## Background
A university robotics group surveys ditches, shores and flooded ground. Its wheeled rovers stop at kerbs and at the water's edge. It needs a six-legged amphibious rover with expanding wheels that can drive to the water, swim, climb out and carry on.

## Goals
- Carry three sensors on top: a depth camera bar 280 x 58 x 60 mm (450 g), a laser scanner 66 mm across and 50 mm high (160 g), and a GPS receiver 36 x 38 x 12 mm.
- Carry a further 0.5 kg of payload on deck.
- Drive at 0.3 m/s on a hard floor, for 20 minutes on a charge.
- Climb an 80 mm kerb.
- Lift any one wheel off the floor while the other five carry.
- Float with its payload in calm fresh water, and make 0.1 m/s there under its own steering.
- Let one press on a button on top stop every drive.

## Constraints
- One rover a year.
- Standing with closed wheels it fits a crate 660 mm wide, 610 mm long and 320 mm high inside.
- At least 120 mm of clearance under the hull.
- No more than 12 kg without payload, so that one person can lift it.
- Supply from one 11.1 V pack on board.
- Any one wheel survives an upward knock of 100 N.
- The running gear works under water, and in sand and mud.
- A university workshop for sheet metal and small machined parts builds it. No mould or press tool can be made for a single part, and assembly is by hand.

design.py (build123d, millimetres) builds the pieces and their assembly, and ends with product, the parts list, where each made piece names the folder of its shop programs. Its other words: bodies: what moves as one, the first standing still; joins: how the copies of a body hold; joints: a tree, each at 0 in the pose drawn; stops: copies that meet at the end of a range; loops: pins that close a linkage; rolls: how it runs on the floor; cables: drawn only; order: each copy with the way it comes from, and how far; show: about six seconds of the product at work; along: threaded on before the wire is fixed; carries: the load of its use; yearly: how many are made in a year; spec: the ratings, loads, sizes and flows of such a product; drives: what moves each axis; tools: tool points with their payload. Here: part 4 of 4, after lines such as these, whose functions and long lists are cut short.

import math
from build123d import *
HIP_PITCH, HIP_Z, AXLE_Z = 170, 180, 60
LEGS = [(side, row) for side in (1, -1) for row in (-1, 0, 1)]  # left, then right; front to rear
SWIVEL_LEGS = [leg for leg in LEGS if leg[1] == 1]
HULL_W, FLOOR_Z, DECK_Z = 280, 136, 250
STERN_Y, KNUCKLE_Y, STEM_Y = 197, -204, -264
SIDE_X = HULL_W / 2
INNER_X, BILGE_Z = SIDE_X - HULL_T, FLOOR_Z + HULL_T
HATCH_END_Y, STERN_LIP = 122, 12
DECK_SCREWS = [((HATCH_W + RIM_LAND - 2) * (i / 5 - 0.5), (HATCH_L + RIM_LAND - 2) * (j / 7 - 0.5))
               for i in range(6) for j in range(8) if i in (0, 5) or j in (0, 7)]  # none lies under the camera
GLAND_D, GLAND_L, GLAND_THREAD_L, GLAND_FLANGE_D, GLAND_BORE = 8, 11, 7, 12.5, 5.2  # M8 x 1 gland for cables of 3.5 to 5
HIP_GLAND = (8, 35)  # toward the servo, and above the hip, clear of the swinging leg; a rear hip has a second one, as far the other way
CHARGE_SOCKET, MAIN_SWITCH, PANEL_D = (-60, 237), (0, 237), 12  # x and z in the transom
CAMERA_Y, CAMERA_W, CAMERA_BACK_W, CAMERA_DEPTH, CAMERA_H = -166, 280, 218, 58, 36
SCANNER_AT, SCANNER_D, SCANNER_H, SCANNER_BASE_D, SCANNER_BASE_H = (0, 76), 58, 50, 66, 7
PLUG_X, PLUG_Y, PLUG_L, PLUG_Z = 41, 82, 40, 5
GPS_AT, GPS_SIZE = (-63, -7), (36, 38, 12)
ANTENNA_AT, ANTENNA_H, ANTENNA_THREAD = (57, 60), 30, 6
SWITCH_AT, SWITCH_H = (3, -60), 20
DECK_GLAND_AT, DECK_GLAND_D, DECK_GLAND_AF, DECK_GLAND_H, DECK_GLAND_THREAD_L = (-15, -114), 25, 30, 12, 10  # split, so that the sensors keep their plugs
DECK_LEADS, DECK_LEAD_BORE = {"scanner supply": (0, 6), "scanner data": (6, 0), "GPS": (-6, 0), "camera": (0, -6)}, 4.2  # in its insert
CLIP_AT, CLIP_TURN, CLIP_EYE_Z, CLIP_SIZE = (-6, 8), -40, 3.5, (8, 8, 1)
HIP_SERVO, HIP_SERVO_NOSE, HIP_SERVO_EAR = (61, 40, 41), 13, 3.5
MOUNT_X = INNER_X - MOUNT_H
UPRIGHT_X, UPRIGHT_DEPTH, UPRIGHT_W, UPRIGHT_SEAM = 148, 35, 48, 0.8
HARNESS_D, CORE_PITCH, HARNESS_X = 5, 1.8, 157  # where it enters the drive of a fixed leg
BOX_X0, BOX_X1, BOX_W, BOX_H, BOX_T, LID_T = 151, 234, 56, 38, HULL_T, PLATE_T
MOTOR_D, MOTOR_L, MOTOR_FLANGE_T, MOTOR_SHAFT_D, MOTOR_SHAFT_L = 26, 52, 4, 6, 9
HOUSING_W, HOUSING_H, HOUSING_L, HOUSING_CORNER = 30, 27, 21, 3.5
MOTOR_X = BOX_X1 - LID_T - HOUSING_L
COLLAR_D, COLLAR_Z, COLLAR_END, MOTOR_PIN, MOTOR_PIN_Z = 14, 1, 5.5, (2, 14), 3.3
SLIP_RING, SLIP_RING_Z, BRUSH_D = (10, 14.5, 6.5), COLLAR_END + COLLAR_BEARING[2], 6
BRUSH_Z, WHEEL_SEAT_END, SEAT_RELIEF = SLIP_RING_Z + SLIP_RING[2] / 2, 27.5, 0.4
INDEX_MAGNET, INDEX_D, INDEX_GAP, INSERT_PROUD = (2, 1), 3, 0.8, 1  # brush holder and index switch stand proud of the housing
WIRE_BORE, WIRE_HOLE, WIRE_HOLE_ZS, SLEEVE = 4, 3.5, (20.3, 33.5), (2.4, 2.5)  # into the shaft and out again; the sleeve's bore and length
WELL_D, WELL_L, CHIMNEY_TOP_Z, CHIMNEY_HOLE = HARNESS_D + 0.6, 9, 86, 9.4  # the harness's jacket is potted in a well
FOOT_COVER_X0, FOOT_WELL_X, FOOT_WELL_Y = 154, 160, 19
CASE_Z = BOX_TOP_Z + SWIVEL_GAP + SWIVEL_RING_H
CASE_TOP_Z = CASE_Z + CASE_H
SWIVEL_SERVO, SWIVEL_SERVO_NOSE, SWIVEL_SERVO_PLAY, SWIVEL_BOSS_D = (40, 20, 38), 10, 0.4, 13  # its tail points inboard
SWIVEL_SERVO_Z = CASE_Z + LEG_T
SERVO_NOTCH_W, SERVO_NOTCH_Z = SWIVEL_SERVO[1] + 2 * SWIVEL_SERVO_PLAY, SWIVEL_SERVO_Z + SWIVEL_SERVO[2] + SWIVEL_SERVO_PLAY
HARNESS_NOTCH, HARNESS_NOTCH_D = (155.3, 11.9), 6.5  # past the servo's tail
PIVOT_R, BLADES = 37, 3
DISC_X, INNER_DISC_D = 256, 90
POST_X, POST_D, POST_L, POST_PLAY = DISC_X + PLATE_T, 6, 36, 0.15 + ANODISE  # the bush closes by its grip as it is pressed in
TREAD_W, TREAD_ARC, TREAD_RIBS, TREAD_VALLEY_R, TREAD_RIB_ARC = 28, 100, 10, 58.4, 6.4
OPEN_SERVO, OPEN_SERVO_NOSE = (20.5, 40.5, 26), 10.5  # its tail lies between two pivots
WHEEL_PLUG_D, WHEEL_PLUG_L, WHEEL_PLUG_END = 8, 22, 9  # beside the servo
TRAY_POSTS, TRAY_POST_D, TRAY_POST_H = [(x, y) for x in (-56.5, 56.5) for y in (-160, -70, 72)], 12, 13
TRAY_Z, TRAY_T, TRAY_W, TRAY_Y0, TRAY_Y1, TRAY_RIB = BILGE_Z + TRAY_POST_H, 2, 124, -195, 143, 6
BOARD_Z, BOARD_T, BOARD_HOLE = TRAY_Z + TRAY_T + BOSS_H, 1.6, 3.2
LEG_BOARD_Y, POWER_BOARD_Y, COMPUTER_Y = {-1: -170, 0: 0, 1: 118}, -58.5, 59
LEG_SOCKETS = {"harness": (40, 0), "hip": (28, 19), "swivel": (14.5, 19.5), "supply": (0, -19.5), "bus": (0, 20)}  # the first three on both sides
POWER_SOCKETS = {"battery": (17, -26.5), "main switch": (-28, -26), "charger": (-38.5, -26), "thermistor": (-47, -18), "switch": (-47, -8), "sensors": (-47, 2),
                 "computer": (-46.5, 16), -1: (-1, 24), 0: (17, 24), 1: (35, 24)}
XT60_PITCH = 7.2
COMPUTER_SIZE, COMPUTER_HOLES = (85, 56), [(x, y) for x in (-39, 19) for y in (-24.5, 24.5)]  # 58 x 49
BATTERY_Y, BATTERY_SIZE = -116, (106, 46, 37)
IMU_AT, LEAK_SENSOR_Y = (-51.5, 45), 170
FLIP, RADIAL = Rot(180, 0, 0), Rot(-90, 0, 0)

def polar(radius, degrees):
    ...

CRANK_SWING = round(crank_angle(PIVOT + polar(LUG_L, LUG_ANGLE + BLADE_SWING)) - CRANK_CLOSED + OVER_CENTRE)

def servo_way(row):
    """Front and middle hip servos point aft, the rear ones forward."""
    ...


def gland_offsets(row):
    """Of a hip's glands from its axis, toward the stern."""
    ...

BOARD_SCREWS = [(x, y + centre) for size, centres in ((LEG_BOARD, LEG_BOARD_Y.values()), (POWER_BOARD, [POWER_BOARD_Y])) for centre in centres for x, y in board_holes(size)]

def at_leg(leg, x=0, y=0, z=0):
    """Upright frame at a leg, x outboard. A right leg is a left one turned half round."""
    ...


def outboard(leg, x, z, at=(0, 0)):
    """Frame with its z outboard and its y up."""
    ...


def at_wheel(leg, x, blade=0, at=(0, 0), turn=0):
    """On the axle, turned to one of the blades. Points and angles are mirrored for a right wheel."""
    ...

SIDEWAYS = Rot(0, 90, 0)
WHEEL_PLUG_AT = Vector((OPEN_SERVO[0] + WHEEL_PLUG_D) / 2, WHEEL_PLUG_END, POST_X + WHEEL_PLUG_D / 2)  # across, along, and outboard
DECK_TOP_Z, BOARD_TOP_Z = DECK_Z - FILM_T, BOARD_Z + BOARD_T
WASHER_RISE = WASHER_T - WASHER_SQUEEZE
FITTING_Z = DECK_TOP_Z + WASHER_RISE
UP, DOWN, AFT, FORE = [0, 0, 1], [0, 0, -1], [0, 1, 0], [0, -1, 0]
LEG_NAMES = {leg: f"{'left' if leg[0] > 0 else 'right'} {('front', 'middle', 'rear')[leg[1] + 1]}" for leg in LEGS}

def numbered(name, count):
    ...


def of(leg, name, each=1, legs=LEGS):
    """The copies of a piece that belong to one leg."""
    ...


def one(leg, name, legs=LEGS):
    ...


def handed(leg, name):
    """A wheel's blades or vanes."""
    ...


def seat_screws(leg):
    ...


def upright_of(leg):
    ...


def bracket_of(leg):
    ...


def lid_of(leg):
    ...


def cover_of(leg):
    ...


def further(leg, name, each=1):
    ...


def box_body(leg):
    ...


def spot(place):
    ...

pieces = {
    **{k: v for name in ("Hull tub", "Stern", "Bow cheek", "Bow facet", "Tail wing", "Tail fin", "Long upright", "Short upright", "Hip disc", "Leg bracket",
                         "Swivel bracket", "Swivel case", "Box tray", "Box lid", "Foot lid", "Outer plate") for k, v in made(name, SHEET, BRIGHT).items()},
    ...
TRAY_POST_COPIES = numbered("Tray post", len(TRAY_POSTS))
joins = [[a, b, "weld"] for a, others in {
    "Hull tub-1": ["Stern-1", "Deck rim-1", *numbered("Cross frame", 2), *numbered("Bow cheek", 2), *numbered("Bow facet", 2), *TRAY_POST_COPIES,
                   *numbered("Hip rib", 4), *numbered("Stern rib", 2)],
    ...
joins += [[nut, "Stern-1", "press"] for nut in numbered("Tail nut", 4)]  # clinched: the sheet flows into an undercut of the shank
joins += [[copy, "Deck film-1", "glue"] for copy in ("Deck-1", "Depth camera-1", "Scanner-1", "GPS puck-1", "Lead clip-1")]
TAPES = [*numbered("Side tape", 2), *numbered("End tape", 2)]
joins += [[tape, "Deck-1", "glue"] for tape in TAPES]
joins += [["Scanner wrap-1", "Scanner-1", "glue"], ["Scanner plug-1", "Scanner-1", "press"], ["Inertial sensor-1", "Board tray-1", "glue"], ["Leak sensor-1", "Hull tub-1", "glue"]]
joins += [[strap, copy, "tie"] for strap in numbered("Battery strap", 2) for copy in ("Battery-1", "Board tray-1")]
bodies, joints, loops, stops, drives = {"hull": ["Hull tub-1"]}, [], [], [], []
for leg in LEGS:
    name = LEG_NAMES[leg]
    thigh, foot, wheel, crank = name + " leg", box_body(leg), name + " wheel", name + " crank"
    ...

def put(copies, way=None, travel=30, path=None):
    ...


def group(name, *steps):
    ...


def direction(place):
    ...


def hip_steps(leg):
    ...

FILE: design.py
def leg_steps(leg):
    """The leg is built with its harness hanging out of the upright, and goes onto its hip by the centre screw. The bare ends then pass the gland, and get their plug."""
    name, out, inward = LEG_NAMES[leg], [leg[0], 0, 0], [-leg[0], 0, 0]
    radial, across, sideways = direction(at_wheel(leg, 0) * RADIAL), direction(at_wheel(leg, 0) * SIDEWAYS), direction(outboard(leg, 0, 0) * SIDEWAYS)
    bearing = lambda place: [one(leg, place + " bearing inner"), one(leg, place + " bearing outer")]
    rear = lambda piece, count=1: of(leg, piece, count, SWIVEL_LEGS)
    slid_in = lambda bars, lift=-3: put(bars, path=[[0, 0, lift], [-leg[0] * 85, 0, 0]])
    in_tube = lambda bar, way, rise: put(bar, path=[[3 * way[0], 0, 0], [0, 0, rise]])
    upright_bar, upright_bolts, sleeves = of(leg, "Upright nut bar", 3), of(leg, "Upright screw", 4), of(leg, "Lead sleeve", 2)
    steps = [
        group(name + " shaft", put(one(leg, "Wheel shaft")), put(one(leg, "Index magnet"), radial, 15), put(bearing("Collar"), out, 50), put(one(leg, "Slip ring rotor"), out, 45),
              put(sleeves[0], radial, 15)),
        group(name + " motor", put([one(leg, "Wheel motor"), one(leg, "Motor shaft")]), put(one(leg, "Wheel thrust washer"), out, 15), put(f"@{name} shaft", out, 15),
              put(one(leg, "Motor pin"), across, 30)),
        # The motor's screws are drawn up crosswise while the compound round the collar bearing is wet, so that the bearing sets in line.
        group(name + " drive unit", put(one(leg, "Drive housing")), put(bearing("Wheel"), inward, 35), put(f"@{name} motor", inward, 60), put(of(leg, "Motor screw", 4), inward, 65),
              put(one(leg, "Wheel seal"), out, 25), put(sleeves[1], radial, 15), put([one(leg, "Slip ring stator"), one(leg, "Index switch")], sideways, 20),
              put(cover_of(leg), inward, 90)),
        group(name + " tray", put(one(leg, "Box tray")), slid_in(of(leg, "Lid nut bar", 2)),
              slid_in(further(leg, "Lid nut bar", 2) or of(leg, "Bracket nut bar", 2))),
        group(name + " upright", put(upright_of(leg)), in_tube(upright_bar[0], inward, -20), in_tube(upright_bar[1], out, -20), in_tube(upright_bar[2], out, 60),
              put(one(leg, "Hip flange"), inward, 15), put(of(leg, "Flange screw", 2), inward, 15), put(of(leg, "Ring screw", 6), out, 55)),
    ]
    drive_unit = [put(f"@{name} drive unit", inward, 115), put(of(leg, "Drive screw", 4), out, 35)]
    tray = [put(f"@{name} tray", inward, 90), put(of(leg, "Lid screw", 4), UP, 15)]
    if leg in SWIVEL_LEGS:
        steps += [
            group(name + " box", put(lid_of(leg)), *tray, put(rear("Heel screw", 2), UP, 15)),
            group(name + " swivel bearing", put(rear("Swivel ring")), put(rear("Swivel bush"), UP, 15), put(rear("Swivel hub"), UP, 15), put(rear("Swivel thrust washer"), UP, 15)),
        ]
        foot = [put(rear("Swivel case")), slid_in(further(leg, "Bracket nut bar", 2), 3), slid_in(of(leg, "Bracket nut bar", 2)),
                put(rear("Swivel servo") + rear("Swivel spline"), UP, 45), put(rear("Swivel servo screw", 2), DOWN, 15), put(rear("Swivel horn"), DOWN, 15),
                put(rear("Swivel horn screw"), DOWN, 15), put(f"@{name} swivel bearing", DOWN, 15), put(rear("Swivel ring screw", 4), DOWN, 20),
                put(f"@{name} box", DOWN, 15), put(rear("Swivel hub screw", 4), DOWN, 55), *drive_unit]
    else:
        foot = [put(lid_of(leg)), *drive_unit, *tray]
    return steps + [
        group(name + " leg", *foot, put(bracket_of(leg), UP, 15), put(seat_screws(leg), UP, 35),
              put(f"@{name} upright", UP, 30), put(upright_bolts[:2], out, 15), put(upright_bolts[2:], inward, 15)),
        put(f"@{name} leg", out, 30), put(one(leg, "Centre washer"), out, 45), put(one(leg, "Centre screw"), out, 60), put(one(leg, "Hip disc"), out, 15),
        put(of(leg, "Disc screw", 2), out, 15), put(of(leg, "Disc nut", 2), path=[[-leg[0] * 6, 0, 0], [0, 0, 60]]),
    ]


def wheel_steps(leg):
    name, out, inward = LEG_NAMES[leg], [leg[0], 0, 0], [-leg[0], 0, 0]
    blades = [group(f"{name} blade {i + 1}", put(blade), put([of(leg, "Bush", BLADES)[i], handed(leg, "vane")[i]], inward, 35),
                    put(of(leg, "Tread", BLADES)[i], direction(at_wheel(leg, 0, i, turn=TREAD_ARC / 2 - 90) * RADIAL), 25)) for i, blade in enumerate(handed(leg, "blade"))]
    return blades + [
        group(name + " crank", put(one(leg, "Crank")), put(one(leg, "Crank journal"), out, 15)),
        group(name + " wheel", put(one(leg, "Inner disc")), put([one(leg, "Opening servo"), one(leg, "Opening horn")], out, 15), put(of(leg, "Opening servo screw", 4), inward, 15),
              put(one(leg, "Wheel plug"), out, 35), put(one(leg, "Wheel hub"), inward, 15), put(of(leg, "Hub screw", 3), inward), put(f"@{name} crank", out, 15), put(of(leg, "Crank screw", 4), out, 20),
              *[put("@" + blade["group"], out, 40) for blade in blades], put(of(leg, "Post", BLADES), out, 45), put(of(leg, "Link", BLADES), out, 15),
              put(of(leg, "Crank pin", BLADES) + of(leg, "Blade pin", BLADES), out, 15), put(one(leg, "Outer plate"), out, 15), put(of(leg, "Post screw", BLADES), out, 50),
              put(of(leg, "Post nut", BLADES), inward)),
        put(f"@{name} wheel", out, 30), put(one(leg, "Hub pin"), direction(at_wheel(leg, 0) * SIDEWAYS), 25),
        put(one(leg, "Hub set screw"), direction(at_wheel(leg, 0) * RADIAL * FLIP), 15),
    ]


order = [
    put("Hull tub-1"), put([*numbered("Cross frame", 2), *numbered("Hip rib", 4), *numbered("Stern rib", 2)], UP, 100), put(TRAY_POST_COPIES, UP, 100),
    group("stern", put("Stern-1"), put(numbered("Tail nut", 4), DOWN, 20)), put("@stern", UP, 100),
    put(numbered("Bow cheek", 2), FORE, 20), put("Deck rim-1", UP, 20), put("Bow strip-1", [0, -1, 1], 20),
    put("Bow facet-1", [0, -1, -1], 20), put("Bow facet-2", [0, -1, -1], 20),
    put("Leak sensor-1", path=[[0, 0, 20], [0, -90, 0], [0, 0, 90]]), put(numbered("Panel washer", 3)[1:], AFT, 15),
    put("Panel washer-4", UP, 15), put("Vent-1", UP, 30), put("Panel nut-4", path=[[0, 0, -20], [0, -90, 0], [0, 0, 60]]),
    put(["Charge socket-1", "Main switch-1"], AFT, 30), put(numbered("Panel nut", 3)[1:], path=[[0, -25, 0], [0, 0, -10], [0, -75, 0], [0, 0, 60]]),
    *[step for leg in sorted(LEGS, key=lambda leg: -leg[1]) for step in hip_steps(leg)],
    group("electronics", put("Board tray-1"), put([*numbered("Leg board", 3), "Power board-1", "Computer-1", "Inertial sensor-1"], UP),
          put(numbered("Board screw", len(BOARD_SCREWS)) + numbered("Computer screw", 4), UP), put("Battery-1", UP, 40),
          {"put": numbered("Battery strap", 2), "in_place": "threaded"}),
    put("@electronics", path=[[0, 0, 28], [0, -44, 0], [0, 0, 90]]), put(numbered("Tray screw", len(TRAY_POSTS)), UP, 110),
    *[step for leg in LEGS for step in leg_steps(leg) + wheel_steps(leg)],
    group("scanner", put("Scanner-1"), put("Scanner wrap-1", UP, 50), put("Scanner plug-1", FORE, 20)),
    # The deck is fitted out on the bench, and its leads are plugged in before it is laid down.
    group("deck", put("Deck-1"), put("Deck film-1", UP, 20), put("@scanner", UP), put(["Depth camera-1", "GPS puck-1", "Lead clip-1"], UP),
          put(["Deck gland washer-1", "Panel washer-1", "Antenna washer-1"], UP), put(["Deck gland-1", "Stop switch-1", "Antenna-1"], UP, 40),
          put(["Deck gland nut-1", "Panel nut-1", "Antenna nut-1"], DOWN)),
    put("Deck gasket-1", UP, 20), put(numbered("Deck stop", len(DECK_SCREWS)), UP, 20), put("@deck", UP, 40), put(numbered("Deck screw", len(DECK_SCREWS)), UP, 20),
    put(TAPES[0], path=[[0, 0, 5], [40, 0, 0]]), put(TAPES[1], path=[[0, 0, 5], [-40, 0, 0]]), put(TAPES[2:], UP, 20),
    group("tail", put("Tail wing-1"), put(numbered("Tail fin", 2), UP, 20)), put("@tail", UP, 20), put(numbered("Tail screw", 4), UP, 30),
]


# Battery rail, 11.1 V: pack (150 A) -> 10 AWG, XT60 -> power board. All twenty drives at stall would take 70 A.
# Logic rail: 3 A fuse -> main switch in the transom -> 5 V 3 A converter -> the computer's header -> USB (scanner, GPS), inertial and leak sensors.
#   Camera: main switch -> 1.5 A fuse -> the supply tail of its plug. Each leg board makes its own 5 V and 3.3 V, and answers the computer on 3.3 V I2C,
#   by pins that don't load the bus when a stop has cut its supply. After a stop the wheels home again on their index switches.
# Leg rails, 11.1 V, 20, 20 and 30 A at stall: each its own fuse of that size -> 35 A relay -> XT60, 14 AWG -> leg board. The coils hang on main switch,
#   stop switch and a transistor that the computer holds on: each cuts every drive. A shunt for each leg lets the controller back off before a fuse blows.
# Charging, 2 A: socket -> 3 A fuse -> diode -> pack, so that the socket is dead. The pack's board balances its cells; its thermistor is led to the socket.
# Hip servo (4.1 A): 5 A fuse -> 20 AWG three-wire lead; its encoder answers on a 5 V data line -> MOSFET level shifter -> the controller's 3.3 V half-duplex UART.
# Leg harness, 5 mm, four cores of 22 AWG and six of 26, on a screw-terminal plug; it is potted in the cover, and plugged in the cover's wings:
#   wheel motor: H-bridge limited to 3.4 A; its Hall encoder, and the index switch that homes the wheel: timer inputs;
# Swivel servo (5 A): 5 A fuse and a PWM line -> its own 20 AWG lead, through the rear hip's second gland. The leg boards' fuses reset themselves.
# No axis has a brake: without power the hull sinks until its legs lean on the hip stops.
def cable(d, *points, finish="black rubber"):
    return {"d": d, "finish": finish, "through": [[body, [round(v, 2) for v in at], [round(v, 3) for v in Vector(*way).normalized()]] for body, at, way in points]}


def arch(d, start, end, top, finish="black rubber"):
    """A lead inside the hull that rises from one socket and drops into another."""
    run = Vector(end[0] - start[0], end[1] - start[1]).normalized()
    reach = min((Vector(end[:2]) - Vector(start[:2])).length / 2, top - max(start[2], end[2]))
    tops = [(start[0] + reach * run.X, start[1] + reach * run.Y, top), (end[0] - reach * run.X, end[1] - reach * run.Y, top)]
    stem = lambda at, way: [("hull", at, way), ("hull", (*at[:2], top - reach), way)][:1 + (top - reach - at[2] > 1)]
    return cable(d, *stem(start, UP), *[("hull", at, run) for at in tops[:1 + (math.dist(*tops) > 1)]], *stem(end, DOWN)[::-1], finish=finish)


def socket(sockets, key, board_y, side=1):
    return (side * sockets[key][0], board_y + sockets[key][1], BOARD_TOP_Z)


def leg_cables(leg):
    side, row = leg
    name, hip_y, board_y = LEG_NAMES[leg], row * HIP_PITCH, LEG_BOARD_Y[row]
    out, inward = [side, 0, 0], [-side, 0, 0]
    on = lambda body: lambda at, way: (body, spot(at_leg(leg, *at)), [side * way[0], side * way[1], way[2]])
    thigh, foot = on(name + " leg"), on(box_body(leg))
    in_wheel = lambda at, way: (name + " wheel", spot(at_wheel(leg, at[0], at=at[1:])), tuple(at_wheel(leg, way[0], at=way[1:]).position - at_wheel(leg, 0).position))

    def to_upright(key, offset):
        """From a socket of the leg board, over the hip servo, through a gland and into the upright's open top."""
        plug, y, z = socket(LEG_SOCKETS, key, board_y, side), hip_y + offset, HIP_Z + HIP_GLAND[1]
        return [("hull", plug, UP), ("hull", (plug[0], plug[1], z - 22), UP), ("hull", (side * (INNER_X - 18), y, z), out),
                ("hull", (side * (SIDE_X + WASHER_RISE + GLAND_L), y, z), out), thigh((UPRIGHT_X + 22, side * offset / 2, HIP_Z + 4), DOWN)]

    to_side = lambda start, x, y: cable(1.3, *start, foot((x - 4.5, y + 4.5, AXLE_Z), (1, 0, 0)), foot((x, y, AXLE_Z), FORE))
    harness, wing_y, motor_end = to_upright("harness", gland_offsets(row)[0]), FOOT_WELL_Y, MOTOR_X - MOTOR_L
    if leg in SWIVEL_LEGS:
        notch_x, notch_y = HARNESS_NOTCH
        loop_x, loop_y, loop_r = BOX_X0 - 6, -BOX_W / 2, 18  # the loop is the slack for the swivel's whole range
        harness += [thigh((notch_x + 3.5, notch_y + 1.5, SERVO_NOTCH_Z + 2), (-0.35, -0.1, -1)), thigh((notch_x, notch_y, CASE_TOP_Z + 1), (-0.35, -0.1, -1)),
                    thigh((loop_x, -6, CASE_Z + 12), (-0.1, -1, -0.3)), thigh((loop_x, loop_y, AXLE_Z + loop_r), DOWN),
                    foot((loop_x, loop_y + loop_r, AXLE_Z), AFT), foot((loop_x, wing_y - 3 * HARNESS_D, AXLE_Z), AFT),
                    foot((FOOT_WELL_X, wing_y, AXLE_Z), (1, 0, 0)), foot((FOOT_WELL_X + WELL_L, wing_y, AXLE_Z), (1, 0, 0))]
        cores = lambda way: [foot((FOOT_WELL_X + WELL_L, wing_y, AXLE_Z + way * CORE_PITCH), (1, 0, 0))]
        more = [cable(3.5, *to_upright("swivel", gland_offsets(row)[1]), thigh((UPRIGHT_X + 18, 0, SWIVEL_SERVO_Z + SWIVEL_SERVO[2]), DOWN)),
                to_side(cores(0), motor_end + 26, MOTOR_D / 2)]
    else:
        mouth_z = AXLE_Z + MOTOR_D / 2 + 0.5
        harness += [thigh((HARNESS_X, 0, CHIMNEY_TOP_Z + 14), DOWN), thigh((HARNESS_X, 0, mouth_z), DOWN)]
        cores = lambda way: [foot((motor_end - 2, way * CORE_PITCH, mouth_z), DOWN), foot((motor_end - 2, 9, AXLE_Z + 3 * way), AFT),
                             foot((motor_end + 6, wing_y, AXLE_Z + 3 * way), (1, 0, 0))]
        more = []  # the harness ends at the motor's tail
    proud, (dive, rise), (plug_u, plug_v, plug_x) = HOUSING_W / 2 + INSERT_PROUD, [MOTOR_X + z for z in WIRE_HOLE_ZS], WHEEL_PLUG_AT
    return [
        cable(HARNESS_D, *harness), *more,
        cable(3, ("hull", socket(LEG_SOCKETS, "hip", board_y, side), UP), ("hull", (side * (MOUNT_X - HIP_SERVO[2]), hip_y + servo_way(row) * 24, HIP_Z + 8), out)),
        to_side(cores(-1), MOTOR_X + MOTOR_PIN_Z, proud), to_side(cores(1), MOTOR_X + BRUSH_Z, proud),
        cable(1.1, in_wheel((MOTOR_X + SLIP_RING_Z + SLIP_RING[2], 0, 6.2), (1, 0, 0)), in_wheel((dive, 0, 2.8), (0, 0, -1)), in_wheel((dive + 3.5, 0, -0.8), (1, 0, 0)),
              in_wheel((rise - 3.5, 0, -1.3), (1, 0, 0)), in_wheel((rise, 0, 2.2), (0, 0, 1)), in_wheel((rise, 0, 7), (0, 0, 1)), in_wheel((rise, 8, 14), (0, 1, 0)),
              in_wheel((DISC_X - 2, 24, 17), (1, 0, 0)), in_wheel((POST_X - 1, 24, 17), (1, 0, 0)), in_wheel((plug_x, plug_u + 5, 17), (0, -1, 0)), in_wheel((plug_x, plug_u, plug_v), (0, 0, -1))),
        cable(1.1, in_wheel((plug_x, plug_u, plug_v - WHEEL_PLUG_L), (0, 0, -1)), in_wheel((plug_x, OPEN_SERVO[0] / 2, plug_v - WHEEL_PLUG_L - 5), (0, -1, 0))),
    ]


def through_deck(d, lead, on_deck, usb_y, usb_z):
    """A sensor's lead: over the deck, down through the gland, aft over the boards and round into its USB socket."""
    x, y = (middle + offset for middle, offset in zip(DECK_GLAND_AT, DECK_LEADS[lead]))
    under, (usb_x, usb_y, usb_z) = FITTING_Z - DECK_GLAND_THREAD_L, computer(COMPUTER_SIZE[0] / 2, usb_y, usb_z)
    return cable(d, *[("hull", at, way) for at, way in on_deck], ("hull", (x, y, FITTING_Z + DECK_GLAND_H), DOWN), ("hull", (x, y, under), DOWN),
                 ("hull", (x + 4, y + 14, under - 15), [0.3, 1, 0]), ("hull", (usb_x + 25, usb_y, usb_z + 30), [1, 0.3, 0]), ("hull", (usb_x + 40, usb_y, usb_z + 15), DOWN),
                 ("hull", (usb_x + 25, usb_y, usb_z), [-1, 0, 0]), ("hull", (usb_x, usb_y, usb_z), [-1, 0, 0]))


def pair(d, start, end, top):
    """Plus and minus, into an XT60 plug."""
    shift = lambda at, way: (at[0] + way * XT60_PITCH / 2, *at[1:])
    return [arch(d, shift(start, way), shift(end, way), top, finish) for way, finish in ((1, "red rubber"), (-1, "black rubber"))]


def from_transom(at, depth, key):
    x, y, _ = power(key)
    return cable(3, ("hull", (at[0], STERN_Y + WASHER_RISE - depth, at[1]), FORE), ("hull", (at[0], HATCH_END_Y, 228), FORE), ("hull", (x, y + 20, 222), FORE), ("hull", power(key), DOWN))


power = lambda key: socket(POWER_SOCKETS, key, POWER_BOARD_Y)
computer = lambda x, y, high: (x, COMPUTER_Y + y, BOARD_TOP_Z + high)
header = lambda x: computer(x, 24.5, 9)
BATTERY_TOP_Z, ON_DECK, SENSOR_PLUG = TRAY_Z + TRAY_T + BATTERY_SIZE[2], DECK_Z + 2, BOARD_T + 6
GLAND_X, GLAND_Y, OVER_GLAND = *DECK_GLAND_AT, FITTING_Z + DECK_GLAND_H + 13
cables = [
    *[lead for leg in LEGS for lead in leg_cables(leg)],
    *pair(5, (power("battery")[0], BATTERY_Y - 8, BATTERY_TOP_Z), power("battery"), 209),
    arch(2, (-44, BATTERY_Y + 15, BATTERY_TOP_Z), power("thermistor"), 201),
    *[lead for (row, y), top in zip(LEG_BOARD_Y.items(), (204, 196, 200))
      for lead in pair(3.5, power(row), socket(LEG_SOCKETS, "supply", y), top)],
    *[arch(3, header(x), socket(LEG_SOCKETS, "bus", y), top) for x, y, top in zip((-8, 0, 8), LEG_BOARD_Y.values(), (200, 186, 184))],
    arch(3.5, power("computer"), header(-32), 188, "red rubber"),
    arch(2, (IMU_AT[0], IMU_AT[1] + 7, TRAY_Z + TRAY_T + SENSOR_PLUG), header(-25), 182),
    arch(2, (0, LEAK_SENSOR_Y + 7, BILGE_Z + SENSOR_PLUG), header(-18), 190),
    cable(3, ("hull", (*SWITCH_AT, FITTING_Z - 22), DOWN), ("hull", (-20, SWITCH_AT[1], 192), [-1, 0, 0]), ("hull", power("switch"), DOWN)),
    from_transom(CHARGE_SOCKET, 14, "charger"), from_transom(MAIN_SWITCH, 22, "main switch"),
    cable(1.8, ("hull", (*ANTENNA_AT, FITTING_Z - 9), DOWN), ("hull", computer(10, 8, 0), DOWN)),
    through_deck(3, "scanner supply", [((4, SCANNER_AT[1] - SCANNER_BASE_D / 2, DECK_Z + CLIP_EYE_Z), FORE), ((*CLIP_AT, DECK_Z + CLIP_EYE_Z), tuple(polar(1, CLIP_TURN - 90))),
                                       ((-28, -42, ON_DECK + 3), [0, -1, 0.1]), ((GLAND_X, GLAND_Y + 19, OVER_GLAND), FORE)], 19, 13),
    through_deck(3.5, "scanner data", [((PLUG_X, PLUG_Y - PLUG_L, DECK_Z + PLUG_Z), FORE), ((38, -25, ON_DECK), FORE), ((24, -70, ON_DECK + 4), [-0.4, -1, 0.3]),
                                       ((GLAND_X + 15, GLAND_Y + 9, OVER_GLAND), [-1, -1, 0])], 19, 5),
    through_deck(3, "GPS", [((GPS_AT[0], GPS_AT[1] - GPS_SIZE[1] / 2, DECK_Z + 6), FORE), ((-56, -66, ON_DECK + 3), [0.3, -1, 0.1]),
                            ((GLAND_X - 15, GLAND_Y + 9, OVER_GLAND), [1, -1, 0])], 1, 13),
    through_deck(4, "camera", [((GLAND_X, CAMERA_Y + CAMERA_DEPTH / 2, OVER_GLAND + 2), AFT)], 1, 5),
    cable(2.5, ("hull", power("sensors"), UP), ("hull", (0, 10, 192), [1, 1, 0]), ("hull", computer(COMPUTER_SIZE[0] / 2 + 2.5, 1, 7), DOWN)),
]


def steer(angle):
    return {f"{LEG_NAMES[leg]} swivel": angle for leg in SWIVEL_LEGS}


def splay(rows):
    """Steps by which these legs swing out, the rear ones aft, while their wheels open by as much as the axles rise."""
    return [{f"{LEG_NAMES[leg]} {joint}": value for leg in LEGS if leg[1] in rows for joint, value in (("hip", -servo_way(leg[1]) * spread), ("opening", opening))}
            for spread, opening in ((0, 0), (12, 0), (30, 28), (41, 60), (45, CRANK_SWING))]


def quickly(moves):
    return [{"move": move, "seconds": 0.2, "steady": True} for move in moves]


# It drives on open wheels with its middle legs plumb, which spares their hips, and all six wheels down.
# The middle legs take their step at a standstill, while the four end wheels carry.
STANCES, MIDDLE_STEP = splay((-1, 1)), splay((0,))

product = {
    "name": "Six-legged amphibious rover with expanding wheels",
    "yearly": 1,
    "pieces": pieces, "bodies": bodies, "joins": joins, "joints": joints, "loops": loops, "stops": stops, "drives": drives, "cables": cables, "order": order,
    "rolls": {"along": FORE, "wheels": [[LEG_NAMES[leg] + " drive", *of(leg, "Tread", BLADES)] for leg in LEGS]},
    "tools": [{"on": "Deck-1", "at": [0, 0, DECK_Z], "payload_kg": 0.5}],
    "carries": [{"on": ["Deck-1"], "newtons": 5}],
    "show": [
        {"move": {"roll": 300}, "seconds": 1},
        {"move": steer(50), "seconds": 0.4}, {"move": steer(-40), "seconds": 0.5}, {"move": steer(0), "seconds": 0.3},
        *quickly(STANCES[1:]), {"move": {"roll": 524}, "seconds": 1.3},
        *quickly(MIDDLE_STEP[1:] + MIDDLE_STEP[-2::-1] + STANCES[-2::-1]),
    ],
    "spec": {"grams": 9500, "size": [600, 553, 310], "volts": 11.1, "loads": [{"on": one(leg, "Wheel hub"), "newtons": 100, "way": UP} for leg in ((1, -1), (1, 1))]},
}
